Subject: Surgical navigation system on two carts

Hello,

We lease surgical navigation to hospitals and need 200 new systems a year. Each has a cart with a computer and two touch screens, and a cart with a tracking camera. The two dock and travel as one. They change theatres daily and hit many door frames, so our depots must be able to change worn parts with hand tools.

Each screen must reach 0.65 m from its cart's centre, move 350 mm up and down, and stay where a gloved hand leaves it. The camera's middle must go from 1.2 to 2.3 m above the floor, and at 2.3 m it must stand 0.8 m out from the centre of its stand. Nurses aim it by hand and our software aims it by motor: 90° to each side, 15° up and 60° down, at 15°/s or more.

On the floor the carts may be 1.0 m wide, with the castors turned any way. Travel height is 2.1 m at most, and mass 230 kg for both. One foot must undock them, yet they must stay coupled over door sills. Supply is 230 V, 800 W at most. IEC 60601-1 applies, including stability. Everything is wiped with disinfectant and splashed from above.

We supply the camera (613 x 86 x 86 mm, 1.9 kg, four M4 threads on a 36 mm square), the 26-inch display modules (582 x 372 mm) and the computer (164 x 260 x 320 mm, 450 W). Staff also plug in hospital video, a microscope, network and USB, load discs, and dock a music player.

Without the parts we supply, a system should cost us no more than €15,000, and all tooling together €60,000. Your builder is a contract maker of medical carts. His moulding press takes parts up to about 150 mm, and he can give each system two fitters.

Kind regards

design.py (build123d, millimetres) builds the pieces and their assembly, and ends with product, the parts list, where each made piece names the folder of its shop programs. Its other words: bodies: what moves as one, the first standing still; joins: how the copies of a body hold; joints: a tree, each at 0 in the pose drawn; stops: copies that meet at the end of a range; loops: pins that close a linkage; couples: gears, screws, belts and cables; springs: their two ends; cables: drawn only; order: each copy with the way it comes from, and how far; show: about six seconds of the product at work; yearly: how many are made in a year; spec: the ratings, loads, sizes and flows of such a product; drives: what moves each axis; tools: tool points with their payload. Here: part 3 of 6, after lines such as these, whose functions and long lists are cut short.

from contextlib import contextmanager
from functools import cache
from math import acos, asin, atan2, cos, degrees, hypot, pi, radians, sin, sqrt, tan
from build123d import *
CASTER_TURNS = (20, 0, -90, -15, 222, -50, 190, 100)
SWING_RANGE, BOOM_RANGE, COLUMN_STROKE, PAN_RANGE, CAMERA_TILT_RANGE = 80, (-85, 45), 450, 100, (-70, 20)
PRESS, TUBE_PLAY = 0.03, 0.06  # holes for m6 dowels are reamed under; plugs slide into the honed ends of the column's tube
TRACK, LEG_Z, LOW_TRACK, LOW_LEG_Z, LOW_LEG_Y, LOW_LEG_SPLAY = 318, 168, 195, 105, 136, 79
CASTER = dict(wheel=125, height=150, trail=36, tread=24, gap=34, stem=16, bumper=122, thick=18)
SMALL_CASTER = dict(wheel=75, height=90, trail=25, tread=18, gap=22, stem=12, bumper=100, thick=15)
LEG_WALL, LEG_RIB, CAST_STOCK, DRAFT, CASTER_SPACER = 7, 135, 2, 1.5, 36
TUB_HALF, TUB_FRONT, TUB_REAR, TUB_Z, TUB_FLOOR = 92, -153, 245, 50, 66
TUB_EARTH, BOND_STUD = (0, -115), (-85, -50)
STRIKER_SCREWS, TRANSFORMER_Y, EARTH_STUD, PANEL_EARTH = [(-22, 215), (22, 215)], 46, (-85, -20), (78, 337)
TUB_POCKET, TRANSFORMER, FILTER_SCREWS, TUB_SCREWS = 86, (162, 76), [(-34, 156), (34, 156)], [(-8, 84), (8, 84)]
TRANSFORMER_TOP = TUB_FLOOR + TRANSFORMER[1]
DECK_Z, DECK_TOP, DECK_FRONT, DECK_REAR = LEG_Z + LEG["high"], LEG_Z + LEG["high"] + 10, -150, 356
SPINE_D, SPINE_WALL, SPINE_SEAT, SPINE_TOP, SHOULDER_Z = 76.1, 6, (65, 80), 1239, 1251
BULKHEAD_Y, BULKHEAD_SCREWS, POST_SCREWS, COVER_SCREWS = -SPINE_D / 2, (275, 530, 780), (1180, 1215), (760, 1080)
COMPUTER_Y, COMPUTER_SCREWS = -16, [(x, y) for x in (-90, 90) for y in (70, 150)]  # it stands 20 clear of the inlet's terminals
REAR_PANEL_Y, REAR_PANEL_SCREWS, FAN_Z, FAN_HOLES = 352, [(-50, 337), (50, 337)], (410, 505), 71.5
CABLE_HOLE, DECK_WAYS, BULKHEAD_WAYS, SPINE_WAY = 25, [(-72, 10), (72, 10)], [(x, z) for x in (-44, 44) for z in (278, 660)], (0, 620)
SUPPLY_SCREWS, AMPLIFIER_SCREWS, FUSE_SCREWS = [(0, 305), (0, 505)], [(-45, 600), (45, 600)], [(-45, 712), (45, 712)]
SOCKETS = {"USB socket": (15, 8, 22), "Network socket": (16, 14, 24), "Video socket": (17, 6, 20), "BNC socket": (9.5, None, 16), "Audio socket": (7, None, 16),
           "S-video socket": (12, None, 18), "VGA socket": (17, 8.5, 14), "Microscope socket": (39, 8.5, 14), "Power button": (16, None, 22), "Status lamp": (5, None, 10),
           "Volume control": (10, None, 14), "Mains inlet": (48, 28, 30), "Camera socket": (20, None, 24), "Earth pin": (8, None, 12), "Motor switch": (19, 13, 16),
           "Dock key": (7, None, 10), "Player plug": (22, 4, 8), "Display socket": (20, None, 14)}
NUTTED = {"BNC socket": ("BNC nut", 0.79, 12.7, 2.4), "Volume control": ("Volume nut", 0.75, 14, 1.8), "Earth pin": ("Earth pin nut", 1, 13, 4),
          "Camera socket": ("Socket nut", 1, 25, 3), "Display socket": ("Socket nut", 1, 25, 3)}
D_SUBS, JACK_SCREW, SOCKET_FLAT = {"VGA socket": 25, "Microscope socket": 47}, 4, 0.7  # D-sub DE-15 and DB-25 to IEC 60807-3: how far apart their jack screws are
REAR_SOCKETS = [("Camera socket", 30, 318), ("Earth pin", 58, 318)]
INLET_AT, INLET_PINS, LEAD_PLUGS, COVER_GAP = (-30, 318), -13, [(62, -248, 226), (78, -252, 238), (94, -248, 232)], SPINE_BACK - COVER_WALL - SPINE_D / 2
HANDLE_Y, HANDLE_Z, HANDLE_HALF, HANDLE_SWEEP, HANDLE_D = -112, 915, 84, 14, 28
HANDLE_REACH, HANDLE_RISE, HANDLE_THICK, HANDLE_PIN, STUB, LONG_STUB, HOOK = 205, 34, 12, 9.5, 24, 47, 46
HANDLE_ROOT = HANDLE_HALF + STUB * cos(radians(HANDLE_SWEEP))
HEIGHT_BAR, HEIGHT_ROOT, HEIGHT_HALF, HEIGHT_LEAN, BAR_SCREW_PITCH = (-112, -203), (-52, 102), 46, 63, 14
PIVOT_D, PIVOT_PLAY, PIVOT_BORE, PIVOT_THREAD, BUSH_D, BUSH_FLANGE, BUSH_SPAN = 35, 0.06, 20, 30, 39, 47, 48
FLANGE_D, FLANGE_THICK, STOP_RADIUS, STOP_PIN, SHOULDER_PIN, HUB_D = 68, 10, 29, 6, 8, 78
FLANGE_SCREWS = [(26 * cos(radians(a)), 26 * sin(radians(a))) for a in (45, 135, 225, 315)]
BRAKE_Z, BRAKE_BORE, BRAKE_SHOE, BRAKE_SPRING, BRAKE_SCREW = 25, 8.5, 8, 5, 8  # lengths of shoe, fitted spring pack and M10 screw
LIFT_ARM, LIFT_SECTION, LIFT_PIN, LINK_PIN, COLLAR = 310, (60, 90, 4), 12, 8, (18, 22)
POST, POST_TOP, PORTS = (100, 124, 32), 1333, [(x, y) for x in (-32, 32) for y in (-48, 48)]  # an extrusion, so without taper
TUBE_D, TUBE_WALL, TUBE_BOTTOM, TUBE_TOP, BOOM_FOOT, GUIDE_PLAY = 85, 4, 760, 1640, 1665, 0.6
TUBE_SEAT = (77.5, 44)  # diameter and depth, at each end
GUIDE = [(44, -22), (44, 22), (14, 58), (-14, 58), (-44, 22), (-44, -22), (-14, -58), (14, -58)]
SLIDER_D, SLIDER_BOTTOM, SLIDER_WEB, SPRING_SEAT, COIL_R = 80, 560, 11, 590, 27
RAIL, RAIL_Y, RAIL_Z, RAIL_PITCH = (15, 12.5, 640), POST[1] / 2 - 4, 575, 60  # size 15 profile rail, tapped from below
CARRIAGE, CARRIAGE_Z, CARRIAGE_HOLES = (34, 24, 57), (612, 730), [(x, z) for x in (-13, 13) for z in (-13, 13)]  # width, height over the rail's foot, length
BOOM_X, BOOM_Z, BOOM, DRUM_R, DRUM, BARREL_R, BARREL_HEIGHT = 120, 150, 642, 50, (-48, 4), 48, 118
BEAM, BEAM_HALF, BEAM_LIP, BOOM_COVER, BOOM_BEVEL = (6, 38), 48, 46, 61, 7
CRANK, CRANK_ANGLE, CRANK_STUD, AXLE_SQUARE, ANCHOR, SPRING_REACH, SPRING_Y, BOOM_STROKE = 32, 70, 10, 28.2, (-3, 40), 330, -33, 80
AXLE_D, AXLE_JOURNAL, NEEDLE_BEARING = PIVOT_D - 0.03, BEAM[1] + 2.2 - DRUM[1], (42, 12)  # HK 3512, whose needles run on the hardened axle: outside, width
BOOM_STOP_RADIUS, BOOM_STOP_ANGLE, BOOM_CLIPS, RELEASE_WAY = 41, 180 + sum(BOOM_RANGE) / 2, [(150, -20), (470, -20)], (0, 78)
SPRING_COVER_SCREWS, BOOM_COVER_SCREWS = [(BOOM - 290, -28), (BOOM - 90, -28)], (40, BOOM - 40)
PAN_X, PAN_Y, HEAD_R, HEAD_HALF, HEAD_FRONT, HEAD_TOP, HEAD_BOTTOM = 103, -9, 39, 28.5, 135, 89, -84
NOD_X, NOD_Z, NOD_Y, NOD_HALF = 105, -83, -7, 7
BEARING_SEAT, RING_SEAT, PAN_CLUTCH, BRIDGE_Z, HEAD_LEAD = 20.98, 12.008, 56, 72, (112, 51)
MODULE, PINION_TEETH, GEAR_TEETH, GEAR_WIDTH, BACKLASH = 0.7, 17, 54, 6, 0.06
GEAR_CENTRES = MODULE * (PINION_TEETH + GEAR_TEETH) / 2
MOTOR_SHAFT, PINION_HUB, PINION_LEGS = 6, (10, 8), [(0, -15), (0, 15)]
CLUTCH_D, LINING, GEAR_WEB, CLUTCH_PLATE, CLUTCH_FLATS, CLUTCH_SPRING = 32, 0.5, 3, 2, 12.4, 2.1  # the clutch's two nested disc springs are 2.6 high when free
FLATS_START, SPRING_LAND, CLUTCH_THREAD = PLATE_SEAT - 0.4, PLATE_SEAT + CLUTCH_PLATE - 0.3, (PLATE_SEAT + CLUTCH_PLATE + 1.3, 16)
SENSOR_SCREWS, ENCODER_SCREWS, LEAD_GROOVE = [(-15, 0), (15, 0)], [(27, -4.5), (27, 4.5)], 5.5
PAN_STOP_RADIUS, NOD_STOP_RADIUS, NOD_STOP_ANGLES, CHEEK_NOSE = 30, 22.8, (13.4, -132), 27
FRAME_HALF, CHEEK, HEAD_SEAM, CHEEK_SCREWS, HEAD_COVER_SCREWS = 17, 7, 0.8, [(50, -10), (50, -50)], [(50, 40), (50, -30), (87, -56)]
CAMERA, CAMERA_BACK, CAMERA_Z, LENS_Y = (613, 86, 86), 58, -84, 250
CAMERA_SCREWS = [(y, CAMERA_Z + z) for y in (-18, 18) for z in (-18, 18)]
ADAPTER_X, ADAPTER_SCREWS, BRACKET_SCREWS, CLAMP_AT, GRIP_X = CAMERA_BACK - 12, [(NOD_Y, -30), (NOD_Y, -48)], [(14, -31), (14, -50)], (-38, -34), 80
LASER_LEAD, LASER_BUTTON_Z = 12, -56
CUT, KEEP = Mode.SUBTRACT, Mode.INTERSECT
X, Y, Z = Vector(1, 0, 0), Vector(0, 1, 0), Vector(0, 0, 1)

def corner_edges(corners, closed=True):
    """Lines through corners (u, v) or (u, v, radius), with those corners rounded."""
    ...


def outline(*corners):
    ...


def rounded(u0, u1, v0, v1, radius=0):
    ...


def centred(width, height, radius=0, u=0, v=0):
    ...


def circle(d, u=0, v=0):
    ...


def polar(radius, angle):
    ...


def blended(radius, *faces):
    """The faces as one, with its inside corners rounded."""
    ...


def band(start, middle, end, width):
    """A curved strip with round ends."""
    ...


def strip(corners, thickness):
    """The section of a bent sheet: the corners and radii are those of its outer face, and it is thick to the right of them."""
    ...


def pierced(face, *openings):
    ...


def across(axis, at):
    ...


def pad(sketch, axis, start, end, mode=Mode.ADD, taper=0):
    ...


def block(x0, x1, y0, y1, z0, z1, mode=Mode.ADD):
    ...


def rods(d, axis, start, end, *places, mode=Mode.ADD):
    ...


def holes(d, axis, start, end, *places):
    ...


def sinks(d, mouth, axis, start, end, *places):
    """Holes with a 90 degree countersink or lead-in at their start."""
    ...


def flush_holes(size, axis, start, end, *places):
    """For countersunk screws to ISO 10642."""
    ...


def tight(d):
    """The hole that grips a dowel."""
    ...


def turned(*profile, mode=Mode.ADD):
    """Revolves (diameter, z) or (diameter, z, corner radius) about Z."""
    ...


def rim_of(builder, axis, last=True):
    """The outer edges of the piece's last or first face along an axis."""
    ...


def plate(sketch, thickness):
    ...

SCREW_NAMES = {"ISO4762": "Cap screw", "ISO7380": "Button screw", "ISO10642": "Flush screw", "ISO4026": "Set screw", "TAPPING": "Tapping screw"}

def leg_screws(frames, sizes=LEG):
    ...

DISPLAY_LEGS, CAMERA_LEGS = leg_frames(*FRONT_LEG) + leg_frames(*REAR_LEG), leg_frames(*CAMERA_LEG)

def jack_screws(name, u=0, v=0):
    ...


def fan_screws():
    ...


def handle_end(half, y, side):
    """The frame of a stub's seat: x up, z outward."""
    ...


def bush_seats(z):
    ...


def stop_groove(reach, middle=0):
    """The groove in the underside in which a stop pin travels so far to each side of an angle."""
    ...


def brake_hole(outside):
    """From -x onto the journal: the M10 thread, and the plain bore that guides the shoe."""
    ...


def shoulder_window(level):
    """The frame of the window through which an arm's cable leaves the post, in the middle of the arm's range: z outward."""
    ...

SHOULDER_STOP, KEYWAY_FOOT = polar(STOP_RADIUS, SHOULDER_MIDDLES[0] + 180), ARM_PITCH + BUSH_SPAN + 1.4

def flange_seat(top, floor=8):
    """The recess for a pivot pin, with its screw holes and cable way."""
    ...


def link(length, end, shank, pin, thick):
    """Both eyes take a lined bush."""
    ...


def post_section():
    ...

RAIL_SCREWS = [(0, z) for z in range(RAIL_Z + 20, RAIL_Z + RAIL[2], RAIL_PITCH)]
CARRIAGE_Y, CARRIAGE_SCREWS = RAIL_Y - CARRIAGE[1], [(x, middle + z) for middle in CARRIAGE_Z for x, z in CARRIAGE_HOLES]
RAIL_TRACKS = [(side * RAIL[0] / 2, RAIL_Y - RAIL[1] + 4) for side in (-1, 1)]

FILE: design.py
@cache
def make_guide_rail():
    width, height, length = RAIL
    with BuildPart() as rail:
        block(-width / 2, width / 2, RAIL_Y - height, RAIL_Y, RAIL_Z, RAIL_Z + length)
        holes(3, "z", RAIL_Z, RAIL_Z + length, *RAIL_TRACKS)
        holes(5, "y", RAIL_Y, RAIL_Y - 8, *RAIL_SCREWS)
    return rail.part


@cache
def make_guide_carriage():
    half, end = CARRIAGE[0] / 2, CARRIAGE[2] / 2
    with BuildPart() as carriage:
        block(-half, half, CARRIAGE_Y, RAIL_Y - 4.5, -end, end)
        block(-RAIL[0] / 2 - 0.04, RAIL[0] / 2 + 0.04, RAIL_Y - RAIL[1] - 0.04, RAIL_Y, -end, end, CUT)
        rods(2.92, "z", -end, end, *RAIL_TRACKS)
        holes(4, "y", CARRIAGE_Y, CARRIAGE_Y + 6.5, *CARRIAGE_HOLES)
    return carriage.part


@cache
def make_post():
    with BuildPart() as post:
        pad(post_section(), "z", DECK_TOP, POST_TOP)
        holes(6, "z", DECK_TOP, DECK_TOP + 26, *PORTS)
        holes(6, "z", POST_TOP, POST_TOP - 20, *PORTS)
        holes(5, "x", -60, 60, (0, HANDLE_Z - 21), (0, HANDLE_Z + 21))
        flush_holes(5, "y", POST[1] / 2, RAIL_Y, *RAIL_SCREWS)
    return post.part


def guide_outline():
    return outline(*[(x - GUIDE_PLAY / 2 * x / abs(x), y - GUIDE_PLAY / 2 * y / abs(y), 3) for x, y in GUIDE])


@cache
def make_guide_cap():
    """The tube runs 1 clear of it, and leans on it only under a knock."""
    with BuildPart() as cap:
        pad(centred(*POST), "z", 0, 8)
        fillet(rim_of(cap, Axis.Z), 2)
        pad(guide_outline(), "z", -24, 0)
        block(-50, 50, -15, 15, -24, 0, CUT)
        sinks(TUBE_D + 2, TUBE_D + 3, "z", 8, -24)
        flush_holes(6, "z", 8, 0, *PORTS)
    return cap.part


@cache
def make_slider():
    """It joins the inner tube to the two carriages and the gas spring; z = 0 is the tube's foot."""
    bottom, seat, plug = SLIDER_BOTTOM - TUBE_BOTTOM, SPRING_SEAT - TUBE_BOTTOM, TUBE_SEAT[0] - TUBE_PLAY
    with BuildPart() as slider:
        turned((16, bottom), (SLIDER_D, bottom), (SLIDER_D, 0), (plug, 0), (plug, 39), (plug - 2, 40), (32, 40), (32, -12), (0, -12), (0, seat + 4), (16, seat + 4))
        block(-30, 30, CARRIAGE_Y, 50, bottom, 0, CUT)
        pad(rounded(-28, 28, seat, -8, 10.5), "y", CARRIAGE_Y - SLIDER_WEB, -50, CUT)
        holes(4.5, "y", 0, CARRIAGE_Y, *[(x, z - TUBE_BOTTOM) for x, z in CARRIAGE_SCREWS])
        holes(12, "z", bottom, 40, (0, -COIL_R))
        for side in (-1, 1):
            holes(5, "x", side * 40, side * 22, (0, 15))
    return slider.part


@cache
def make_inner_tube():
    with BuildPart() as tube:
        pad(pierced(circle(TUBE_D), circle(TUBE_D - 2 * TUBE_WALL)), "z", TUBE_BOTTOM, TUBE_TOP)
        for end, side in ((TUBE_BOTTOM, 1), (TUBE_TOP, -1)):
            holes(TUBE_SEAT[0], "z", end, end + side * TUBE_SEAT[1])
        for side in (-1, 1):
            flush_holes(5, "x", side * TUBE_D / 2, side * 30, (0, TUBE_BOTTOM + 15))
        for z in (TUBE_TOP - 12, TUBE_TOP - 32):
            flush_holes(5, "y", TUBE_D / 2, 30, (0, z))
    return tube.part


@cache
def make_column_head():
    top, plug = BOOM_FOOT - 1 - TUBE_TOP, TUBE_SEAT[0] - TUBE_PLAY
    with BuildPart() as head:
        turned((0, -42), (plug - 2, -42), (plug, -41), (plug, 0), (TUBE_D, 0), (TUBE_D, top - 12), (TUBE_D - 4, top - 10), (TUBE_D - 4, top), (0, top))
        flange_seat(top, 60)
        holes(11, "z", -42, top - FLANGE_THICK - 8, *FLANGE_SCREWS)
        holes(5, "y", 40, 20, (0, -12), (0, -32))
    return head.part


@cache
def make_column_spring_tube():
    """z = 0 is its seat in the slider; the piston stands at the upper end of its room."""
    with BuildPart() as tube:
        turned((10.1, -32), (16, -32), (16, 0), (28, 0), (28, COLUMN_STROKE + 90, 3), (8, COLUMN_STROKE + 90), (8, COLUMN_STROKE + 102), (0, COLUMN_STROKE + 102),
               (0, COLUMN_STROKE + 40), (24.1, COLUMN_STROKE + 40), (24.1, 20), (10.1, 20))
    return tube.part


@cache
def make_column_spring_rod():
    foot = DECK_TOP - SPRING_SEAT
    with BuildPart() as rod:
        turned((0, foot - 20), (8, foot - 20), (8, foot), (13, foot), (13, foot + 8), (10, foot + 8), (10, COLUMN_STROKE + 20), (24, COLUMN_STROKE + 20), (24, COLUMN_STROKE + 40), (0, COLUMN_STROKE + 40))
    return rod.part


# Boom

def axle_seat(x, z, depth):
    sinks(FLANGE_D + 0.1, FLANGE_D + 1.1, "y", DRUM[1], DRUM[1] - 8, (x, z))
    holes(6, "y", DRUM[1] - 8, DRUM[1] - 24, *[(x + u, z + v) for u, v in FLANGE_SCREWS])
    holes(PIVOT_BORE, "y", DRUM[1] - 8, depth, (x, z))


HEIGHT_SEAT = Vector(HEIGHT_ROOT) - polar(3, HEIGHT_LEAN)
HEIGHT_SCREWS, HEIGHT_DOWELS = ([tuple(HEIGHT_SEAT + polar(side * radius, angle))[:2] for side in (-1, 1)] for radius, angle in ((7, HEIGHT_LEAN - 90), (9, HEIGHT_LEAN)))
BAR_SCREWS = [(HEIGHT_BAR[0] + side * BAR_SCREW_PITCH / 2, HEIGHT_BAR[1]) for side in (-1, 1)]
BOOM_CAP_SCREWS = [(0, -38), (0, 38)]
BOOM_STOP, BOOM_BRAKE = (tuple(Vector(BOOM_X, BOOM_Z) + polar(BOOM_STOP_RADIUS, BOOM_STOP_ANGLE + turn))[:2] for turn in (0, 180))


@cache
def make_boom_knuckle():
    front, top = BOOM_X + DRUM_R, BOOM_Z + DRUM_R
    chin = BOOM_Z - DRUM_R * tan(radians(35))
    with BuildPart() as knuckle:
        pad(blended(10.5, circle(2 * BARREL_R), rounded(0, front, *DRUM)), "z", 30, top)
        pad(outline((-60, 30), (60, 30), (76, chin - (front - 76) * tan(radians(20)), 45), (front, chin, DRUM_R), (front, top, DRUM_R), (BOOM_X - DRUM_R, top, DRUM_R),
                    (BOOM_X - DRUM_R, BARREL_HEIGHT, 10.5), (-60, BARREL_HEIGHT)), "y", -60, 60, KEEP)
        rods(2 * BARREL_R, "z", 0, 30)
        pad(blended(0, circle(2 * BARREL_R), rounded(HEIGHT_ROOT[0] - 14, 0, -HEIGHT_HALF, HEIGHT_HALF, 3)), "z", HEIGHT_ROOT[1] - 19, BARREL_HEIGHT)
        holes(BUSH_FLANGE + 1, "z", 0, 1)
        holes(60, "z", BUSH_SPAN + 1, BARREL_HEIGHT + 1)
        bush_seats(1)
        stop_groove(SWING_RANGE)
        axle_seat(BOOM_X, BOOM_Z, -38)
        holes(tight(STOP_PIN), "y", DRUM[1], DRUM[1] - 19, BOOM_STOP)
        holes(BRAKE_BORE, "y", *DRUM, BOOM_BRAKE)
        holes(10, "y", DRUM[0], DRUM[1] - BRAKE_SHOE + 2, BOOM_BRAKE)
        holes(11, "y", DRUM[0], DRUM[1] - BRAKE_SHOE - 16, BOOM_BRAKE)
        holes(14, "x", 60, BOOM_X, (-30, BOOM_Z - 2))
        holes(5.5, "x", -50, -15, RELEASE_WAY)
        holes(3, "z", BARREL_HEIGHT, BARREL_HEIGHT - 10, *BOOM_CAP_SCREWS)
        brake_hole(BARREL_R + 1)
        for side in (-1, 1):
            holes(5, "y", side * HEIGHT_HALF, side * (HEIGHT_HALF - 16), *HEIGHT_SCREWS)
            holes(tight(6), "y", side * HEIGHT_HALF, side * (HEIGHT_HALF - 16), *HEIGHT_DOWELS)
    return knuckle.part


@cache
def make_boom_cap():
    def dome(wall, front):
        with BuildPart() as body:
            turned((0, -wall), (2 * (BARREL_R - wall), -wall), (2 * (BARREL_R - wall), 33 - wall, 18 - wall), (0, 35 - wall))
            pad(outline((DRUM[0] + 1 + wall, -wall), (DRUM[0] + 1 + wall, 33 - wall, 8), (DRUM[1] - wall, 33 - wall, 8), (DRUM[1] - wall, -wall)), "x", 5 + wall, front)
        return body.part
    outer, inner = dome(0, BOOM_X - DRUM_R - 0.5), dome(2.5, 80)
    with BuildPart() as cap:
        add(outer)
        add(inner, mode=CUT)
        pad(outline((57, -1), (80, -1), (80, 22)), "y", -60, 60, CUT)
        with BuildPart():
            rods(11, "z", 0, 40, *BOOM_CAP_SCREWS)
            add(outer, mode=KEEP)
        holes(3.4, "z", 0, 40, *BOOM_CAP_SCREWS)
        holes(6.5, "z", 4, 40, *BOOM_CAP_SCREWS)
    return cap.part


def height_line(*shares):
    """Points along the middle of a height arm, from its root to its bar."""
    line = Edge.make_three_point_arc(HEIGHT_ROOT, (-100, -30), HEIGHT_BAR)
    return [tuple(line.position_at(share))[:2] for share in shares]


def height_arm():
    with BuildPart() as arm:
        pad(band(*height_line(0, 0.5, 1), 26), "z", 0, 10)
        fillet([e for e in arm.edges() if e.bounding_box().size.Z < 0.01], 2)
        holes(5.5, "z", 0, 10, *HEIGHT_SCREWS)
        holes(6.03, "z", 0, 10, *HEIGHT_DOWELS)
    return arm.part


@cache
def make_height_arm():
    with BuildPart() as arm:
        add(height_arm())
        holes(8.5, "z", 0, 10, HEIGHT_BAR)
    return arm.part


@cache
def make_release_arm():
    """The height arm that has the release cable in its inner face."""
    with BuildPart() as arm:
        add(height_arm())
        holes(4.5, "z", 0, 10, *BAR_SCREWS)
        pad(band(*height_line(0.08, 0.5, 1), 5.5), "z", 0, 5, CUT)
    return arm.part


@cache
def make_height_bar():
    """The button screws into its +z end; the release cable runs through it, and turns out of a pocket in the other end."""
    with BuildPart() as bar:
        turned((0, -HEIGHT_HALF), (23, -HEIGHT_HALF), (24, 0.5 - HEIGHT_HALF), (24, HEIGHT_HALF - 0.5), (23, HEIGHT_HALF), (0, HEIGHT_HALF))
        holes(8, "z", HEIGHT_HALF, HEIGHT_HALF - 18)
        holes(6.8, "z", -HEIGHT_HALF, HEIGHT_HALF)
        holes(4, "z", -HEIGHT_HALF, 15 - HEIGHT_HALF, *[(x - HEIGHT_BAR[0], 0) for x, _ in BAR_SCREWS])
        pad(rounded(-2.75, 2.75, -9.5, 1, 2.6), "z", -HEIGHT_HALF, 11 - HEIGHT_HALF, CUT)
    return bar.part


@cache
def make_release_button():
    with BuildPart() as button:
        turned((0, -16), (4.2, -16), (4.2, -22), (8, -22), (8, 0), (20, 0), (20, 4), (16, 4), (16, 10, 3), (0, 10))
    return button.part


@cache
def make_boom_axle():
    """z = 0 is the face of its drum."""
    d, shoulder = AXLE_D, AXLE_JOURNAL
    with BuildPart() as axle:
        turned((18, -8), (FLANGE_D - 1, -8), (FLANGE_D, -7.5), (FLANGE_D, 0), (d, 0), (d, shoulder - 0.5), (34, shoulder), (34, shoulder + 4.5), (33, shoulder + 5),
               (26.6, shoulder + 5), (26.6, shoulder + 6.6), (28, shoulder + 6.6), (28, shoulder + 8), (18, shoulder + 8))
        pad(pierced(circle(50), centred(AXLE_SQUARE, AXLE_SQUARE)), "z", shoulder, shoulder + 5, CUT)
        flush_holes(6, "z", 0, -8, *FLANGE_SCREWS)
    return axle.part

@cache
def make_crank():
    """The circlip bears on z = 0; the rim and the link's stud stand below it."""
    stud = polar(CRANK, CRANK_ANGLE)
    with BuildPart() as crank:
        pad(blended(6.5, circle(52), Rot(Z=CRANK_ANGLE) * rounded(0, CRANK + 8.5, -8.5, 8.5, 8.5)), "z", -3.6, 5)
        holes(39, "z", -3.6, 0)
        pad(centred(AXLE_SQUARE + 0.1, AXLE_SQUARE + 0.1, 4.5), "z", 0, 5, CUT)
        rods(CRANK_STUD - 0.04, "z", -12.5, -3.6, stud)
        pad(pierced(circle(14, *stud), circle(8, *stud)), "z", -10.95, -9.9, CUT)
    return crank.part


@cache
def make_boom_link():
    return link(BOOM, 19, 14, CRANK_STUD, 6)


def beam_outline(half):
    return rounded(-half, BOOM + half, -half, half, half)


def brake_track(width):
    reach = (BOOM_RANGE[1] - BOOM_RANGE[0]) / 2 + 1
    return band(*[polar(BOOM_STOP_RADIUS, a) for a in (-reach, 0, reach)], width)


@cache
def make_brake_plate():
    return plate(brake_track(10), 1.5)


@cache
def make_boom_beam():
    stud = (BOOM - SPRING_REACH, 0)
    with BuildPart() as beam:
        pad(beam_outline(BEAM_HALF), "y", *BEAM)
        pad(beam_outline(BEAM_HALF - 3.5), "y", BEAM[1], BEAM_LIP)
        pad(beam_outline(BEAM_HALF - 6.5), "y", BEAM[1], BEAM_LIP, CUT)
        for start, end in ((34, stud[0] - 16), (stud[0] + 16, BOOM - 34)):
            pad(rounded(start, end, 6.5 - BEAM_HALF, BEAM_HALF - 6.5, 14), "y", BEAM[0] + 5, BEAM_LIP, CUT)
        sinks(NEEDLE_BEARING[0], NEEDLE_BEARING[0] + 1, "y", BEAM[1], BEAM[0], (0, 0), (BOOM, 0))
        holes(16, "y", *BEAM, stud)
        reach = (BOOM_RANGE[1] - BOOM_RANGE[0]) / 2 - degrees(0.5 / BOOM_STOP_RADIUS)
        pad(band(*[polar(BOOM_STOP_RADIUS, 180 + a) for a in (-reach, 0, reach)], 7), "y", BEAM[0], BEAM[0] + 5, CUT)
        pad(brake_track(10.4), "y", BEAM[0], BEAM[0] + 1, CUT)
        holes(4.5, "y", *BEAM, *SPRING_COVER_SCREWS)
        for side in (-1, 1):
            holes(3, "z", side * 50, side * 38, *[(x, BEAM[1] + 4.5) for x in BOOM_COVER_SCREWS])
    return beam.part


def boom_cover_body(wall, past=0):
    with BuildPart() as body:
        pad(beam_outline(BEAM_HALF + 0.4 - wall + past * tan(radians(3))), "y", BEAM[1] + 0.6 - past, BOOM_COVER - wall, taper=3)
        chamfer(rim_of(body, Axis.Y), BOOM_BEVEL - 0.55 * wall)
        fillet([e for e in body.edges() if e.bounding_box().min.Y > BOOM_COVER - 2 * BOOM_BEVEL and e.bounding_box().size.Y < 0.01], 4 - wall)
    return body.part


@cache
def make_boom_cover():
    outer, inner = boom_cover_body(0), boom_cover_body(2.5, 1)
    with BuildPart() as cover:
        add(outer)
        add(inner, mode=CUT)
        for side in (-1, 1):
            flush_holes(3, "z", side * BEAM_HALF, side * 40, *[(x, BEAM[1] + 4.5) for x in BOOM_COVER_SCREWS])
            holes(6.72, "z", side * BEAM_HALF, side * 52, *[(x, BEAM[1] + 4.5) for x in BOOM_COVER_SCREWS])
    return cover.part


@cache
def make_spring_stud():
    """z = 0 is the beam's inner face."""
    eye, back = BEAM[0] - SPRING_Y, BEAM[0] - BEAM[1] + 0.5
    with BuildPart() as stud:
        turned((0, back), (15, back), (15.96, back + 0.5), (15.96, 0), (25, 0), (25, eye - 7), (10, eye - 7), (10, eye + 7), (8, eye + 7), (8, eye + 8.05), (10, eye + 8.05), (10, eye + 10), (0, eye + 10))
        holes(8, "z", back, back + 22)
    return stud.part


@cache
def make_spring_cover():
    start, end, top = BOOM - SPRING_REACH - 36, BOOM - 57, DRUM[0]
    def hood(wall):
        with BuildPart() as body:
            pad(outline((start + wall, wall - 30, 20), (start + 80, wall - 42, 200), (end + wall, wall - 45), (end + wall, 45 - wall), (start + 80, 42 - wall, 200), (start + wall, 30 - wall, 20)), "y", BEAM[0] + wall, top + wall)
            fillet([e for e in rim_of(body, Axis.Y, False) if e.center().X < end - 1], 9 - wall)
        return body.part
    outer, inner = hood(0), hood(2.5)
    with BuildPart() as cover:
        add(outer)
        add(inner, mode=CUT)
        rods(10, "y", BEAM[0], top + 1, *SPRING_COVER_SCREWS)
        holes(3.4, "y", BEAM[0], BEAM[0] - 16, *SPRING_COVER_SCREWS)
    return cover.part


# Motorised head

PAN_MOTOR, CROSS_WAY = (PAN_X + GEAR_CENTRES, PAN_Y), (-14, -2)
BAY, BAY_STEP, BAY_ROOF, BAY_SCREWS = (11, 46, -44, -7), (24, -24), 8, [(5.5, -44), (26, -1.5)]  # the connector's bay in the carrier's underside
LEAD_CHANNEL, HEAD_CONNECTOR = (33, PAN_X - 19, 9, 20), (28, 11, 25)  # from the bay to the pan joint: start, end, half width, depth
CONNECTOR_AT = (sum(BAY[:2]) / 2, -21)
PAN_MOTOR_SCREWS, PAN_ENCODER_SCREWS = [(PAN_MOTOR[0], PAN_Y + y) for y in (-8, 8)], [(PAN_X + v, PAN_Y - u) for u, v in ENCODER_SCREWS]
PAN_LEADS = [[(PAN_X + x, PAN_Y + y) for x, y in way] for way in (((-24, -1), (0, 17.5), (20, 4)), ((-24, -3), (-17, -13), (-7, -18)))]  # the grooves for the motor's and the encoder's lead
PAN_STOPS = [tuple(Vector(PAN_X, PAN_Y) + polar(PAN_STOP_RADIUS, side * (PAN_RANGE + degrees(asin((FRAME_HALF + 4) / PAN_STOP_RADIUS)))))[:2] for side in (-1, 1)]
NOD_STOPS = [tuple(Vector(NOD_X, NOD_Z) + polar(NOD_STOP_RADIUS, angle))[:2] for angle in NOD_STOP_ANGLES]


@cache
def make_head_carrier():
    with BuildPart() as carrier:
        pad(blended(6.5, rounded(-DRUM_R, DRUM_R, *DRUM), rounded(0, PAN_X, PAN_Y - 13, DRUM[1]), circle(2 * HEAD_R, PAN_X, PAN_Y)), "z", -DRUM_R, DRUM_R)
        pad(outline((-DRUM_R, -DRUM_R, DRUM_R), (200, -DRUM_R), (200, DRUM_R), (-DRUM_R, DRUM_R, DRUM_R)), "y", -60, 60, KEEP)
        axle_seat(0, 0, -20)
        pad(rounded(-70, 6, SPRING_Y - 7, SPRING_Y + 7, 6.5), "z", -60, 60, CUT)
        pad(rounded(-70, 17, SPRING_Y - 7, SPRING_Y + 7, 6.5), "z", 24, 60, CUT)
        holes(tight(LINK_PIN), "y", *DRUM, ANCHOR)  # right through, so that a punch can drive the pin out
        holes(tight(8), "z", -DRUM_R, 17 - DRUM_R, *PAN_STOPS)
        holes(12, "x", -60, BAY_STEP[0] + 6, CROSS_WAY)
        for part in (rounded(*BAY[:3], BAY_STEP[1], 6.5), rounded(BAY_STEP[0], *BAY[1:], 6.5)):
            pad(part, "z", -DRUM_R, BAY_ROOF, CUT)
        start, end, half, depth = LEAD_CHANNEL
        pad(rounded(start, end, PAN_Y - half, PAN_Y + half, 6.5), "z", -DRUM_R, depth - DRUM_R, CUT)
        holes(3, "z", -DRUM_R, 10 - DRUM_R, *BAY_SCREWS)
        holes(18, "z", -DRUM_R, DRUM_R, (PAN_X, PAN_Y))
        for side in (-1, 1):
            sinks(BEARING_SEAT, BEARING_SEAT + 0.6, "z", side * DRUM_R, side * (DRUM_R - 5), (PAN_X, PAN_Y))
        holes(22.5, "z", -DRUM_R, DRUM_R - 5, PAN_MOTOR)
        holes(8.1, "z", 0, DRUM_R, PAN_MOTOR)
        flush_holes(3, "z", DRUM_R, 0, *PAN_MOTOR_SCREWS)
        holes(4, "z", DRUM_R, DRUM_R - 14, *[(PAN_MOTOR[0], PAN_Y + y) for _, y in PINION_LEGS])
        holes(2.5, "z", -DRUM_R, 7 - DRUM_R, *PAN_ENCODER_SCREWS)
        for way in PAN_LEADS:
            pad(band(*way, LEAD_GROOVE), "z", -DRUM_R, 5 - DRUM_R, CUT)
    return carrier.part


@cache
def make_bay_cover():
    """It closes the bay and its channel as far as the head's covers."""
    tongue, rear = PAN_X - HEAD_R - 2, 0.5
    edge = outline((rear, DRUM[0], 2), (DRUM_R, DRUM[0], 2), (DRUM_R, PAN_Y - 13, 6.5), (tongue, PAN_Y - 13, 2), (tongue, DRUM[1], 2), (rear, DRUM[1], 2))
    return plate(pierced(edge, *[circle(3.4, *p) for p in BAY_SCREWS]), 2)


def drive_end(more=0):
    return centred(12 + more, 8 + more, 4 + more / 2)


def clutch_profile(start, seat):
    """The journal from start for a clutch on its seat, the land that centres its springs, and the M14 x 1 thread for the nut that sets it."""
    end = CLUTCH_THREAD[1]
    return [(14.96, start), *[(d, seat + z) for d, z in ((14.96, SPRING_LAND), (14, SPRING_LAND), (14, end - 0.4), (13.2, end))]]


def clutch_flats(seat):
    """They drive the pressure plate, and leave it room to follow the linings' wear."""
    pad(pierced(circle(30), centred(20, CLUTCH_FLATS)), "z", seat + FLATS_START, seat + CLUTCH_THREAD[1], CUT)


@cache
def make_pressure_plate():
    return plate(pierced(circle(CLUTCH_D), (circle(15.2) & centred(20, CLUTCH_FLATS + 0.2)).faces()[0]), CLUTCH_PLATE)


@cache
def make_pan_shaft():
    top = BRIDGE_Z + 7.5
    with BuildPart() as shaft:
        turned((0, -62), (11.97, -62), (11.97, 44), (RING_SEAT, 45), (RING_SEAT, 51), (16, 51), (16, 52), (28, 52), (28, PAN_CLUTCH), *clutch_profile(PAN_CLUTCH, PAN_CLUTCH), (12, BRIDGE_Z), (12, top), (0, top))
        for start, end in ((-62, -55), (BRIDGE_Z, top)):
            pad(pierced(circle(20), drive_end(-0.1)), "z", start, end, CUT)
        clutch_flats(PAN_CLUTCH)
        holes(5, "z", top, top - 18)
        holes(5, "z", -62, -44)
    return shaft.part


@cache
def make_tilt_shaft():
    with BuildPart() as shaft:
        turned((0, -21), (11, -21), (RING_SEAT, -20.5), (RING_SEAT, -16), (16, -16), (16, -15.5), (20, -15.5), (20, -14), *clutch_profile(-14, NOD_Y + NOD_HALF),
               (RING_SEAT, 16), (RING_SEAT, 21.5), (11, 22), (6.1, 22), (6.1, 21), (0, 21))
        clutch_flats(NOD_Y + NOD_HALF)
        block(-10, -7, -10, 10, NOD_Y - 3, NOD_Y + 3, CUT)
    return shaft.part


def gear_outline(teeth):
    pitch = MODULE * teeth / 2
    base, tip, root = pitch * cos(radians(20)), pitch + MODULE, pitch - 1.25 * MODULE
    involute = lambda r: tan(acos(min(base / r, 1))) - acos(min(base / r, 1))
    half = lambda r: degrees((pi * MODULE / 2 - BACKLASH) / (2 * pitch) + involute(pitch) - involute(r))
    radii, edges = (max(base, root), pitch, tip), []
    for k in range(teeth):
        middle = 360 * k / teeth
        for side in (-1, 1):
            edges.append(Edge.make_three_point_arc(*[polar(r, middle + side * half(r)) for r in radii]))
            if base > root:
                edges.append(Edge.make_line(polar(root, middle + side * half(root)), polar(base, middle + side * half(root))))
        edges.append(Edge.make_line(polar(tip, middle - half(tip)), polar(tip, middle + half(tip))))
        edges.append(Edge.make_line(polar(root, middle + half(root)), polar(root, middle + 360 / teeth - half(root))))
    return Face(Wire.combine(edges)[0])


def motor_end(more=0):
    """The motors' shaft with its flat."""
    return (circle(MOTOR_SHAFT + more) & rounded(-5, (MOTOR_SHAFT + more) / 2 - 0.5, -5, 5)).faces()[0]


@cache
def make_gear():
    with BuildPart() as wheel:
        pad(gear_outline(GEAR_TEETH), "z", 0, GEAR_WIDTH)
        holes(15, "z", 0, GEAR_WIDTH)
        holes(CLUTCH_D + 0.5, "z", GEAR_WEB, GEAR_WIDTH)
    return wheel.part


@cache
def make_pinion():
    """On the pan axis its hub runs in the pinion bridge."""
    width, (hub, length) = GEAR_WIDTH + 1, PINION_HUB
    with BuildPart() as pinion:
        pad(gear_outline(PINION_TEETH), "z", 0, width)
        rods(hub - 0.06, "z", width, width + length)
        pad(motor_end(0.06), "z", 0, width + length, CUT)
    return pinion.part


@cache
def make_pinion_bridge():
    """It takes two thirds of the tooth force off the pan motor's shaft."""
    with BuildPart() as bridge:
        pad(blended(3.5, circle(17), centred(11, 2 * PINION_LEGS[1][1] + 11, 5.5)), "z", 0, 20)
        block(-10, 10, -9.5, 9.5, 0, 14, CUT)
        holes(PINION_HUB[0] + 2, "z", 0, 20)
        flush_holes(4, "z", 20, 0, *PINION_LEGS)
    return bridge.part


@cache
def make_disc_spring(outside, inside, thick, height):
    with BuildPart() as spring:
        turned((outside, 0), (outside, thick), (inside + 2, height), (inside, height), (inside, height - thick), (outside - 2, 0))
    return spring.part


@cache
def make_pan_motor():
    """z = 0 is its mounting face."""
    with BuildPart() as motor:
        turned((0, -72), (16, -72), (16, -68), (21, -68), (21, -32), (22, -32), (22, 0), (8, 0), (8, 2), (MOTOR_SHAFT + 0.05, 2), (MOTOR_SHAFT + 0.05, -8), (0, -8))
        holes(3, "z", 0, -7, *[(0, y - PAN_Y) for _, y in PAN_MOTOR_SCREWS])
    return motor.part


@cache
def make_tilt_motor():
    """z = 0 is the face of its worm gearbox; the motor stands along +y."""
    with BuildPart() as motor:
        pad(rounded(-16, 16, -11, 35, 3), "z", -16, 0)
        rods(24, "y", 35, 83, (0, -8))
        holes(MOTOR_SHAFT + 0.05, "z", 0, -8)
        holes(3, "z", -16, -9, (-7, 3), (7, 3))
    return motor.part


@cache
def make_motor_shaft(length):
    with BuildPart() as shaft:
        rods(MOTOR_SHAFT, "z", -8, length - GEAR_WIDTH - 1)
        pad(motor_end(), "z", length - GEAR_WIDTH - 1, length)
    return shaft.part


@cache
def make_encoder_ring():
    with BuildPart() as scale_ring:
        turned((12.05, 0), (16, 0), (16, 0.5), (26, 0.5), (26, 4), (12.05, 4))
    return scale_ring.part


@cache
def make_angle_sensor():
    with BuildPart() as sensor:
        pad(centred(38, 20, 3), "z", 0, 1)
        holes(2.6, "z", 0, 1, *SENSOR_SCREWS)
        block(-2.5, 2.5, -2.5, 2.5, -0.5, 0)
    return sensor.part


@cache
def make_magnet():
    return plate(circle(6), 2)


@cache
def make_encoder_head():
    with BuildPart() as head:
        block(14, 22, -5, 5, 0, 3)
        block(22, 31, -8, 8, 0, 1)
        holes(2.6, "z", 0, 1, *ENCODER_SCREWS)
    return head.part


@cache
def make_head_connector():
    """Socket and plug, mated along Y, in a holder that sticks on z = 0; the plug's latch is on top."""
    width, height, length = HEAD_CONNECTOR
    with BuildPart() as connector:
        block(-10, 10, 0, length / 2, 0, 1)
        pad(centred(width, length), "z", 1, 1 + height)
        block(-2.5, 2.5, 2 - length / 2, 3, 1 + height, 3.5 + height)
        for side in (-1, 1):
            holes(2.2, "y", side * length / 2, side * (length / 2 - 3), *[(3 * k - 10.5, 1 + height / 2 + z) for k in range(8) for z in (-1.5, 1.5)])
    return connector.part


@cache
def make_head_spine():
    with BuildPart() as spine:
        pad(outline((-FRAME_HALF, -FRAME_HALF, FRAME_HALF), (58, -FRAME_HALF), (58, FRAME_HALF), (-FRAME_HALF, FRAME_HALF, FRAME_HALF)), "z", -63, BRIDGE_Z)
        pad(outline((-30, -55), (42, -55, 6.5), (42, 90), (-30, 90)), "y", -20, 20, CUT)
        pad(drive_end(), "z", -63, -55, CUT)
        for side in (-1, 1):
            holes(4, "y", side * FRAME_HALF, side * 5, *CHEEK_SCREWS)
            holes(3, "y", side * FRAME_HALF, side * 5.5, HEAD_COVER_SCREWS[0])
        holes(4, "z", BRIDGE_Z, BRIDGE_Z - 16, (50, -9), (50, 9))
    return spine.part


@cache
def make_head_bridge():
    with BuildPart() as bridge:
        pad(outline((-FRAME_HALF, -FRAME_HALF, FRAME_HALF), (58, -FRAME_HALF), (58, FRAME_HALF), (-FRAME_HALF, FRAME_HALF, FRAME_HALF)), "z", 0, 8)
        pad(drive_end(), "z", 0, 8, CUT)
        holes(4.5, "z", 0, 8, (50, -9), (50, 9))
    return bridge.part


TILT_MOTOR_SCREWS = [(NOD_X + u, NOD_Z + GEAR_CENTRES + 3) for u in (-7, 7)]


@cache
def make_head_cheek():
    with BuildPart() as cheek:
        front, rear, low = NOD_X + CHEEK_NOSE, NOD_X - CHEEK_NOSE, NOD_Z - CHEEK_NOSE
        pad(outline((42, -60, 3), (42, 0, 3), (60, 0, 3), (76, NOD_Z + 35, 10), (front, NOD_Z + 35, 5), (front, low, CHEEK_NOSE), (rear, low, CHEEK_NOSE), (rear, -60, 9)), "z", 0, CHEEK)
        holes(tight(5), "z", 0, CHEEK, *NOD_STOPS)
        holes(BEARING_SEAT, "z", 0, CHEEK, (NOD_X, NOD_Z))
        holes(4.3, "z", 0, CHEEK, *CHEEK_SCREWS)
        holes(3.4, "z", 0, CHEEK, *TILT_MOTOR_SCREWS)
        holes(3, "z", 0, CHEEK, *HEAD_COVER_SCREWS[1:])
        holes(2.5, "z", 0, CHEEK, *[(NOD_X + u, NOD_Z + v) for u, v in SENSOR_SCREWS])
    return cheek.part


def head_body(wall):
    with BuildPart() as body:
        pad(outline((10, HEAD_TOP - wall), (80, HEAD_TOP - 2 - wall, 150), (HEAD_FRONT - wall, HEAD_TOP - 16 - wall, 26 - wall), (HEAD_FRONT - wall, NOD_Z - 30 + wall, 30 - wall),
                    (NOD_X - 30 + wall, NOD_Z - 30 + wall, 22 - wall), (NOD_X - 33 + wall, HEAD_BOTTOM + wall), (10, HEAD_BOTTOM + wall)), "y", wall - HEAD_HALF, HEAD_HALF - wall)
        turned((0, HEAD_BOTTOM + wall), (2 * (HEAD_R - wall), HEAD_BOTTOM + wall, 4 - wall), (2 * (HEAD_R - wall), HEAD_TOP - wall, 6 - wall), (0, HEAD_TOP - wall))
    return body.part


def head_cover(side):
    outer, inner = head_body(0), head_body(2)
    with BuildPart() as cover:
        add(outer)
        add(inner, mode=CUT)
        block(-60, 31, -60, 60, -DRUM_R - 1, DRUM_R + 1, CUT)
        pad(outline((NOD_X + 10, NOD_Z + 13), (150, NOD_Z + 13), (150, NOD_Z - 48), (NOD_X - 32, NOD_Z - 48), (NOD_X - 20, NOD_Z - 12)), "y", NOD_Y - NOD_HALF - 1.5, NOD_Y + NOD_HALF + 1.5, CUT)
        pad(pierced(rounded(-23, 23, -130, -15, 4), rounded(-21.8, 21.8, -129, -16.2, 3)), "x", HEAD_FRONT - 0.6, 150, CUT)
        # A rib lies on the head spine and carries the cover's top
        pad(rounded(43, 57, 12, HEAD_TOP - 2, 3), "y", side * FRAME_HALF, side * (HEAD_HALF - 1))
        seat = outline((33, -18, 4), (62, -18, 4), (93, -50, 4), (93, -62, 4), (70, HEAD_BOTTOM + 1), (33, HEAD_BOTTOM + 1))
        pad(pierced(seat, circle(10, *CHEEK_SCREWS[1])), "y", side * (FRAME_HALF + CHEEK), side * (HEAD_HALF - 1))
        flush_holes(3, "y", side * HEAD_HALF, 0, *HEAD_COVER_SCREWS)
        if side < 0:
            holes(9, "y", -40, 0, HEAD_LEAD)
        block(-60, 160, *sorted((side * HEAD_SEAM / 2, side * 60)), -140, 130, KEEP)
    return cover.part


@cache
def make_left_head_cover():
    return head_cover(-1)


@cache
def make_right_head_cover():
    return head_cover(1)


@cache
def make_head_seal(end):
    """It lies on the left cover's edge, which the boom's end and the tilt arm part into a lower (0) and an upper (1) length. Free, it is a quarter thicker than the seam."""
    seats = make_left_head_cover().faces().filter_by(GeomType.PLANE).sort_by(Axis.Y)[-2:]
    with BuildPart() as seal:
        extrude(seats.sort_by(Axis.Z)[end], amount=1.25 * HEAD_SEAM, dir=Y)
    return seal.part


@cache
def make_tilt_arm():
    face = ADAPTER_X
    with BuildPart() as arm:
        pad(blended(7, circle(26), outline((0, 4), (face - 12, -10, 12), (face, -14, 2), (face, -56, 2), (face - 16, -56, 6), (face - 19, -28, 10), (-3, -8))), "y", NOD_Y - NOD_HALF, NOD_Y + NOD_HALF)
        holes(15, "y", -20, 20)
        holes(5, "x", face, face - 13, *ADAPTER_SCREWS)
        holes(4, "x", -14, -5, (NOD_Y, 0))
    return arm.part


@cache
def make_camera_adapter():
    with BuildPart() as adapter:
        pad(outline((-50, -22, 10), (24, -22, 4), (24, -58, 4), (-22, -58, 6), (-50, -46, 10)), "x", ADAPTER_X, CAMERA_BACK - 6)
        flush_holes(5, "x", CAMERA_BACK - 6, ADAPTER_X, *ADAPTER_SCREWS)
        holes(6.6, "x", 0, CAMERA_BACK, CLAMP_AT)
        holes(5.5, "x", 0, CAMERA_BACK, *BRACKET_SCREWS)
    return adapter.part


GRIP_Z = CAMERA_Z - CAMERA[1] / 2 - 13


@cache
def make_camera_bracket():
    back = CAMERA_BACK - 6
    with BuildPart() as bracket:
        pad(strip([(GRIP_X + 24, GRIP_Z), (back, GRIP_Z, 14), (back, -24)], 6), "y", -50, 25)
        pad(outline((-48, -24, 9), (25, -24, 5), (25, -160), (-25, -160), (-25, -58, 10), (-48, -46, 9)), "x", 0, 200, KEEP)
        pad(outline((0, -60), (back + 15, -60), (back + 15, -25), (GRIP_X + 24, -25, 16), (GRIP_X + 24, 25, 16), (0, 25)), "z", -200, 0, KEEP)
        holes(4.5, "x", 0, CAMERA_BACK, *CAMERA_SCREWS)
        holes(6, "x", 0, CAMERA_BACK, CLAMP_AT)
        holes(5, "x", 0, CAMERA_BACK, *BRACKET_SCREWS)
        flush_holes(6, "z", GRIP_Z + 6, GRIP_Z, (GRIP_X, 0))
        holes(8, "z", GRIP_Z, GRIP_Z + 6, (GRIP_X + LASER_LEAD, 0))  # wider than the holes in grip and camera, which keep the leads off its edge
    return bracket.part


@cache
def make_camera_grip():
    with BuildPart() as grip:
        turned((0, 0), (42, 0), (42, -11), (45, -12), (45, -15), (42, -16), (42, -44), (40, -45), (40, -143, 4), (30, -143), (30, -30), (0, -30))
        holes(6, "z", 0, -22)
        holes(4.5, "z", 0, -30, (LASER_LEAD, 0))
        holes(10, "x", -25, -10, (0, LASER_BUTTON_Z))
    return grip.part


@cache
def make_laser_button():
    with BuildPart() as button:
        turned((0, -12), (10.1, -12), (10.1, 0), (12, 0), (12, 1), (8, 1), (8, 3, 1), (0, 3))
    return button.part


# The bought camera; x = 0 is its back

def camera_plan(inset):
    half, depth = CAMERA[0] / 2 + 5, CAMERA[2] - inset
    return Face(Wire([Edge.make_three_point_arc((depth - 22, -half), (depth, 0), (depth - 22, half)), *corner_edges([(depth - 22, half), (10 + inset, half), (inset, 120, 300), (inset, -120, 300), (10 + inset, -half), (depth - 22, -half)], False)]))


def camera_outline(inset):
    half, high = CAMERA[0] / 2 - inset, CAMERA[1] / 2 - inset
    return outline((-half, 4 - high, high - 4), (0, -high, 3000), (half, 4 - high, high - 4), (half, high - 4, high - 4), (0, high, 3000), (-half, high - 4, high - 4))


def window_outline(side):
    return (circle(90, side * LENS_Y) & centred(700, 68)).faces()[0]


def fascia_outline():
    return centred(2 * LENS_Y, 73).cut(circle(96, -LENS_Y), circle(96, LENS_Y)).faces()[0]


def camera_front(sketch):
    """The camera's front wall within a sketch."""
    with BuildPart() as skin:
        pad(sketch, "x", 40, 100)
        pad(camera_plan(0), "z", -50, 50, KEEP)
        pad(camera_plan(2.5), "z", -50, 50, CUT)
    return skin.part


CAMERA_LAMPS = [(-12, 0), (0, 0), (12, 0)]


@cache
def make_camera_housing():
    with BuildPart() as housing:
        pad(camera_outline(0), "x", 0, 100)
        pad(camera_plan(0), "z", -50, 50, KEEP)
        fillet([e for e in housing.faces().sort_by(Axis.X)[-1].edges()], 2)
        with BuildPart(mode=CUT):
            pad(camera_outline(3), "x", 0, 100)
            pad(camera_plan(2.5), "z", -50, 50, KEEP)
        for sketch in (fascia_outline(), window_outline(-1), window_outline(1)):
            pad(sketch, "x", 50, 100, CUT)
        block(2, 12, -26, 26, -26, 26)
        holes(4, "x", 0, 9, *[(y, z - CAMERA_Z) for y, z in CAMERA_SCREWS])
        holes(8, "x", -1, 6, (-75, 0))
        holes(4, "z", -CAMERA[1] / 2 - 1, 5 - CAMERA[1] / 2, (GRIP_X + LASER_LEAD - CAMERA_BACK, 0))
    return housing.part


@cache
def make_camera_fascia():
    skin = camera_front(fascia_outline())
    with BuildPart() as fascia:
        add(skin)
        holes(4, "x", 60, 100, *CAMERA_LAMPS)
        holes(8, "x", 60, 100, (0, 24))
    return fascia.part


@cache
def make_camera_window():
    skin = camera_front(window_outline(1))
    with BuildPart() as window:
        add(skin)
        holes(36, "x", 50, 100, (LENS_Y, 0))
    return window.part


@cache
def make_camera_lens():
    with BuildPart() as lens:
        turned((0, 30), (30, 30), (30, 50), (36, 50), (36, 74), (32, 74), (29, 68), (0, 70))
    return lens.part


@cache
def make_optical_beam():
    with BuildPart() as beam:
        block(12, 30, -LENS_Y - 20, LENS_Y + 20, -18, 18)
        block(12, 26, 30, LENS_Y - 25, -14, 14, CUT)
        block(12, 26, 25 - LENS_Y, -30, -14, 14, CUT)
    return beam.part


@cache
def make_camera_board():
    with BuildPart() as board:
        block(30, 31.6, -110, 110, -32, 32)
        block(31.6, 35, -70, -40, -15, 15)
        block(31.6, 35, 40, 70, -15, 15)
        rods(4, "x", 31.6, CAMERA[2] - 0.2, *CAMERA_LAMPS)
        rods(8, "x", 31.6, CAMERA[2] - 1.5, (0, 24))
    return board.part


# Assembly: where each copy stands, what it moves with, and the order in which it goes on

places, bodies, joints, stops, loops, couples, joins, cables, order = {}, {}, [], [], [], [], [], [], []
benches, screws = [order], {}


def numbers(vector):
    return [round(v, 4) for v in vector]


def facing(way, at, *spots):
    """Places on a plane across an axis, each with its z along way ("+x", "-y" and so on)."""
    plane, z_dir = across(way[1], at), {"x": X, "y": Y, "z": Z}[way[1]] * (1 if way[0] == "+" else -1)
    return [Plane(plane.from_local_coords(p), x_dir=plane.x_dir, z_dir=z_dir).location for p in spots or [(0, 0)]]


def step(copies, way, travel):
    benches[-1].append({"put": list(copies), "from": way, "travel": travel})


def join(kind, base, *copies):
    joins.extend([copy, base, kind] for copy in copies)


@contextmanager
def bench(name, way=None, travel=None, path=None):
    """What is fitted inside is built aside, and then goes on as one."""
    benches.append([])
    yield
    steps = benches.pop()
    benches[-1] += [{"group": name, "steps": steps}, {"put": ["@" + name], **({"path": path} if path else {"from": way, "travel": travel})}]


class Body:
    """What moves as one, with the frame in which its pieces are placed."""

    def __init__(self, name, frame=Location(), joint=None):
        self.name, self.frame, self.joint = name, frame, joint
        bodies.setdefault(name, [])

    def seen_from(self, frame):
        return Body(self.name, self.frame * frame, self.joint)

    def at(self, *point):
        return numbers((self.frame * Pos(*point)).position)

    def way(self, way):
        return numbers((self.frame * Pos(way)).position - self.frame.position)

    def carries(self, name, kind, point, axis, span, **words):
        joints.append({"name": name, "type": kind, "on": self.name, "moves": name, "at": self.at(*point), "axis": self.way(axis), **({"range": span} if span else {}), **words})
        return joints[-1]

    def hinged(self, name, point, axis, angle=0, span=None, **words):
        """A body that stands turned by angle, and can turn through span."""
        joint = self.carries(name, "hinge", point, axis, span and [round(end - angle, 3) for end in span], **words)
        return Body(name, self.frame * Pos(*point) * Location((0, 0, 0), tuple(axis), angle), joint)

    def sliding(self, name, point, axis, span, **words):
        return Body(name, self.frame * Pos(*point), self.carries(name, "slide", point, axis, numbers(span), **words))

    def stopped(self, low, high=None):
        stops.extend({"joint": self.name, "at": end, "between": list(pair)} for end, pair in zip(self.joint["range"], (low, high or low)))

    def held(self, *pair):
        self.joint["holds_by"] = list(pair)

    def pinned(self, other, point):
        loops.append({"between": [self.name, other.name], "at": other.at(*point), "axis": other.way(Y)})

    def place(self, piece, spot=Location()):
        places.setdefault(piece, []).append(self.frame * spot)
        bodies[self.name].append(f"{piece}-{len(places[piece])}")
        return bodies[self.name][-1]

    def fit(self, piece, spots=(Location(),), way=None, travel=100, **joined):
        """Puts copies on, along way or else along their own z; joined names a join and the copy it is made to."""
        copies, ways = [], {}
        for spot in [spots] if isinstance(spots, Location) else spots:
            copies.append(self.place(piece, spot))
            ways.setdefault(tuple(self.seen_from(spot).way(Z) if way is None else self.way(way)), []).append(copies[-1])
        for direction, some in ways.items():
            step(some, list(direction), travel)
        for kind, base in joined.items():
            join(kind, base, *copies)
        return copies[0] if len(copies) == 1 else copies

    def screw(self, standard, d, length, spots, clear=15):
        size = f"{'M' * (standard != 'TAPPING')}{d}x{length}"
        screws[f"{SCREW_NAMES[standard]} {size}"] = f"{standard} {size}"
        return self.fit(f"{SCREW_NAMES[standard]} {size}", spots, travel=length + clear)

    def through(self, *points):
        return [(self.name, Vector(self.at(*p))) for p in points]


def cable(d, finish, *runs):
    points = [p for run in runs for p in run]
    legs = [(b - a).normalized() for (_, a), (_, b) in zip(points, points[1:])]
    ways = [(a + b).normalized() for a, b in zip(legs[:1] + legs, legs + legs[-1:])]
    cables.append({"d": d, "finish": finish, "through": [[body, numbers(p), numbers(way)] for (body, p), way in zip(points, ways)]})


CAP, BUTTON, FLUSH, SET, TAPPING = SCREW_NAMES
UP, DOWN = [0, 0, 1], [0, 0, -1]
JOURNAL, SIDES = (PIVOT_D - PIVOT_PLAY) / 2, (("Left", -1), ("Right", 1))


def fit_leg(cart, frame, number, small=False, pod=False):
    sizes, prefix = (SMALL_CASTER, "Small caster") if small else (CASTER, "Caster")
    leg, floor = cart.seen_from(frame), cart.seen_from(Pos(frame.position.X, frame.position.Y))
    fork = floor.hinged(f"caster {number}", (0, 0, 0), Z, CASTER_TURNS[number - 1])
    wheels = fork.hinged(f"wheels {number}", (sizes["trail"], 0, sizes["wheel"] / 2), Y)
    with bench(f"leg {number}", UP, 130):
        leg.fit("Low leg" if small else "Leg")
        floor.fit(f"{prefix} spacer", Pos(Z=sizes["height"]), -Z, 30)
        floor.fit("Small bumper" if small else "Bumper", Pos(Z=sizes["height"]), -Z, 30)
        if pod:
            leg.fit("Leg pod", way=-Z, travel=40)
            leg.screw(CAP, 5, 16, facing("-z", -3, (LEG_RIB, 0)), 30)
        unit = floor.place(f"{prefix} stem"), fork.place(f"{prefix} body"), wheels.place(f"{prefix} wheels", Rot(X=90))
        step(unit, DOWN, 60)
        fork.held(*unit[:2])
        wheels.held(*unit[1:])


def fit_sockets(panel, plate_copy, sockets, way, at, thick=2):
    """Each as it is sold: with jack screws, with a nut, or with barbs."""
    copies, behind = [], Pos(Z=-thick) * Rot(X=180)
    for name, u, v in sockets:
        face = panel.seen_from(facing(way, at, (u, v))[0])
        if name in D_SUBS:
            copies.append(face.fit(name, way=-Z, travel=20))
            face.fit("Jack screw", [Pos(*p) for p in jack_screws(name)], travel=20)
        elif name in NUTTED:
            from_behind = name == "Volume control"
            copies.append(face.fit(name, way=-Z if from_behind else Z, travel=30))
            face.fit(NUTTED[name][0], Location() if from_behind else behind, travel=SOCKETS[name][2] + 2)
        else:
            copies.append(face.fit(name, travel=40, snap=plate_copy))
    return copies


def fit_handle(cart, half, y, stub, length, seats, screw):
    ends = [cart.seen_from(handle_end(half, y, side)) for side in (-1, 1)]
    for end, seat, arm in zip(ends, seats, (Pos(Z=length + HANDLE_THICK) * Rot(X=180), Pos(Z=length))):
        end.fit("Dowel 5x16", Pos(-HANDLE_PIN, 0, -8), press=seat)
        end.fit(stub)
        end.fit("Dowel 5x24", Pos(-HANDLE_PIN, 0, length - 6), press=end.fit("Handle arm", arm, Z))
        end.fit("Cable hook", Pos(Z=length + HANDLE_THICK))
        end.screw(CAP, 8, screw, Pos(Z=length + HANDLE_THICK + 10), 40)
    centre = y + length * sin(radians(HANDLE_SWEEP)) + HANDLE_ROOT / tan(radians(HANDLE_SWEEP))
    cart.fit("Handle bar", Pos(0, centre, HANDLE_Z + HANDLE_RISE), travel=50)
    for end, side in zip(ends, (-1, 1)):
        end.screw(BUTTON, 8, 25, Pos(HANDLE_RISE, side * HANDLE_REACH, length + HANDLE_THICK))


def fit_earth(place, level, turn):
    cart.fit("Toothed washer M5", Pos(*place, level), travel=20)
    cart.fit("Earth lug", Pos(*place, level + 0.6) * Rot(Z=turn), travel=20)
    cart.screw(BUTTON, 5, 10, Pos(*place, level + 1.4))


def fit_bushes(body, hub, low, high):
    return body.fit("Bush", facing("-z", low) + facing("+z", high), travel=100, press=hub)


def fit_brake(body, spot):
    """A brass shoe that rubs at the spot, pressed by disc springs behind a set screw."""
    shoe = body.fit("Brake shoe", spot, travel=70)
    body.fit("Brake spring", spot * Pos(Z=BRAKE_SHOE), travel=60)
    body.screw(SET, 10, BRAKE_SCREW, spot * Pos(Z=BRAKE_SHOE + BRAKE_SPRING + BRAKE_SCREW), 50)
    return shoe


def fit_pivot_pin(body, dowels, screw, under):
    """The body's frame is on the pin's flange; under is the depth of the screws' heads."""
    pin = body.fit("Pivot pin")
    stop_pins = [body.fit("Dowel 6x14", Pos(*polar(STOP_RADIUS, a), -9), press=pin) for a in dowels]
    body.screw(CAP, 6, screw, facing("-z", -under, *FLANGE_SCREWS), 60)
    return pin, stop_pins


def fit_gas_spring(start, name, piece, point, end, anchor, lengths):
    """From a pin of the start body to a pin of the end body; the arm's stops end its travel before its piston does."""
    reach = (start.frame.inverse() * end.frame * Pos(*anchor)).position - Vector(point)
    tube = start.hinged(f"{name} tube", point, Y, degrees(atan2(reach.X, reach.Z)))
    rod = tube.sliding(f"{name} rod", (0, 0, reach.length), Z, [length - reach.length for length in lengths])
    rod.pinned(end, anchor)
    return rod, (tube.place(f"{piece} tube"), rod.place(f"{piece} rod"))


# Display cart

cart = Body("display cart")
cart.fit("Base tub")
cart.fit("Transformer", Pos(0, TRANSFORMER_Y, TUB_FLOOR), travel=130)
cart.fit("Large washer M8", Pos(0, TRANSFORMER_Y, TRANSFORMER_TOP))
cart.screw(CAP, 8, 90, Pos(0, TRANSFORMER_Y, TRANSFORMER_TOP + 2), 40)
cart.fit("Mains filter", Pos(0, FILTER_SCREWS[0][1], TUB_FLOOR), travel=130)
cart.screw(BUTTON, 4, 12, facing("+z", TUB_FLOOR + 2, *FILTER_SCREWS), 110)
cart.screw(BUTTON, 4, 10, facing("-y", TUB_FRONT + (LEG_Z + CAST_STOCK - TUB_SCREWS[0][1] - 4) * tan(radians(DRAFT)), *TUB_SCREWS))
fit_earth(TUB_EARTH, LEG_Z, 0)
for k, leg_frame in enumerate(DISPLAY_LEGS):
    fit_leg(cart, leg_frame, k + 1, pod=k < 2)
with bench("chassis", UP, 50):
    deck = cart.fit("Deck")
    spine = cart.fit("Spine", weld=deck)
cart.screw(FLUSH, 10, 100, facing("+z", DECK_TOP, *leg_screws(DISPLAY_LEGS)))
cart.fit("Long cable bush", facing("+z", DECK_TOP, *DECK_WAYS), travel=30, snap=deck)
cart.fit("Spine bush", facing("+y", SPINE_D / 2, SPINE_WAY), travel=30, snap=spine)
fit_earth(EARTH_STUD, DECK_TOP, 45)
fit_earth(BOND_STUD, DECK_TOP, -45)
with bench("bulkhead", [0, -1, 0], 200):
    bulkhead, supply_ears = cart.fit("Bulkhead"), [(x, z) for _, z in SUPPLY_SCREWS for x in (-36, 36)]
    cart.fit("Clinch nut", facing("+y", BULKHEAD_Y, *supply_ears, *AMPLIFIER_SCREWS, *FUSE_SCREWS), travel=30, press=bulkhead)
    cart.fit("Cable bush", facing("-y", BULKHEAD_Y - 2, *BULKHEAD_WAYS), travel=30, snap=bulkhead)
    for unit, ears in (("Power supply", supply_ears), ("Amplifier", AMPLIFIER_SCREWS), ("Fuse module", FUSE_SCREWS)):
        cart.fit(unit, facing("-y", BULKHEAD_Y - 2, (0, sum(z for _, z in ears) / len(ears))))
        cart.screw(BUTTON, 4, 8, facing("-y", BULKHEAD_Y - 4, *ears))
cart.screw(BUTTON, 6, 10, facing("-y", BULKHEAD_Y - 2, *[(0, z) for z in BULKHEAD_SCREWS]))

computer = cart.seen_from(Pos(0, COMPUTER_Y, DECK_TOP))
step([*map(computer.place, ("Computer case", "Mainboard", "Computer supply", "Hard disk")), computer.place("Graphics card", Pos(Z=120)), computer.place("Capture card", Pos(Z=85))], [1, 0, 0], 260)
computer.screw(BUTTON, 5, 10, facing("+z", 1, *COMPUTER_SCREWS))
with bench("rear panel", [0, 1, 0], 100):
    rear_panel = cart.fit("Rear panel")
    cart.fit("Fan", facing("-y", REAR_PANEL_Y, *[(0, z) for z in FAN_Z]))
    cart.screw(BUTTON, 4, 12, facing("+y", REAR_PANEL_Y + 2, *fan_screws()))
cart.screw(BUTTON, 5, 10, facing("+z", DECK_TOP + 2, *REAR_PANEL_SCREWS))
fit_earth(PANEL_EARTH, DECK_TOP + 2, 90)
camera_socket, _, mains_inlet = fit_sockets(cart, rear_panel, (*REAR_SOCKETS, ("Mains inlet", *INLET_AT)), "+y", REAR_PANEL_Y + 2)
handle_block = cart.fit("Handle block", way=-Y)
cart.screw(CAP, 6, 20, facing("-y", BULKHEAD_Y - 12, (0, HANDLE_Z - 22), (0, HANDLE_Z + 22)))
cart.fit("Spine cap", travel=160)
post_top = cart.seen_from(Pos(Z=SHOULDER_Z))
with bench("shoulder post", UP, 100):
    shoulder_post = post_top.fit("Shoulder post")
    post_top.fit("Shoulder grommet", [shoulder_window(level) for level in (0, 1)], travel=30, press=shoulder_post)
    post_stop = post_top.fit("Dowel 6x14", Pos(*SHOULDER_STOP, -9), travel=30, press=shoulder_post)
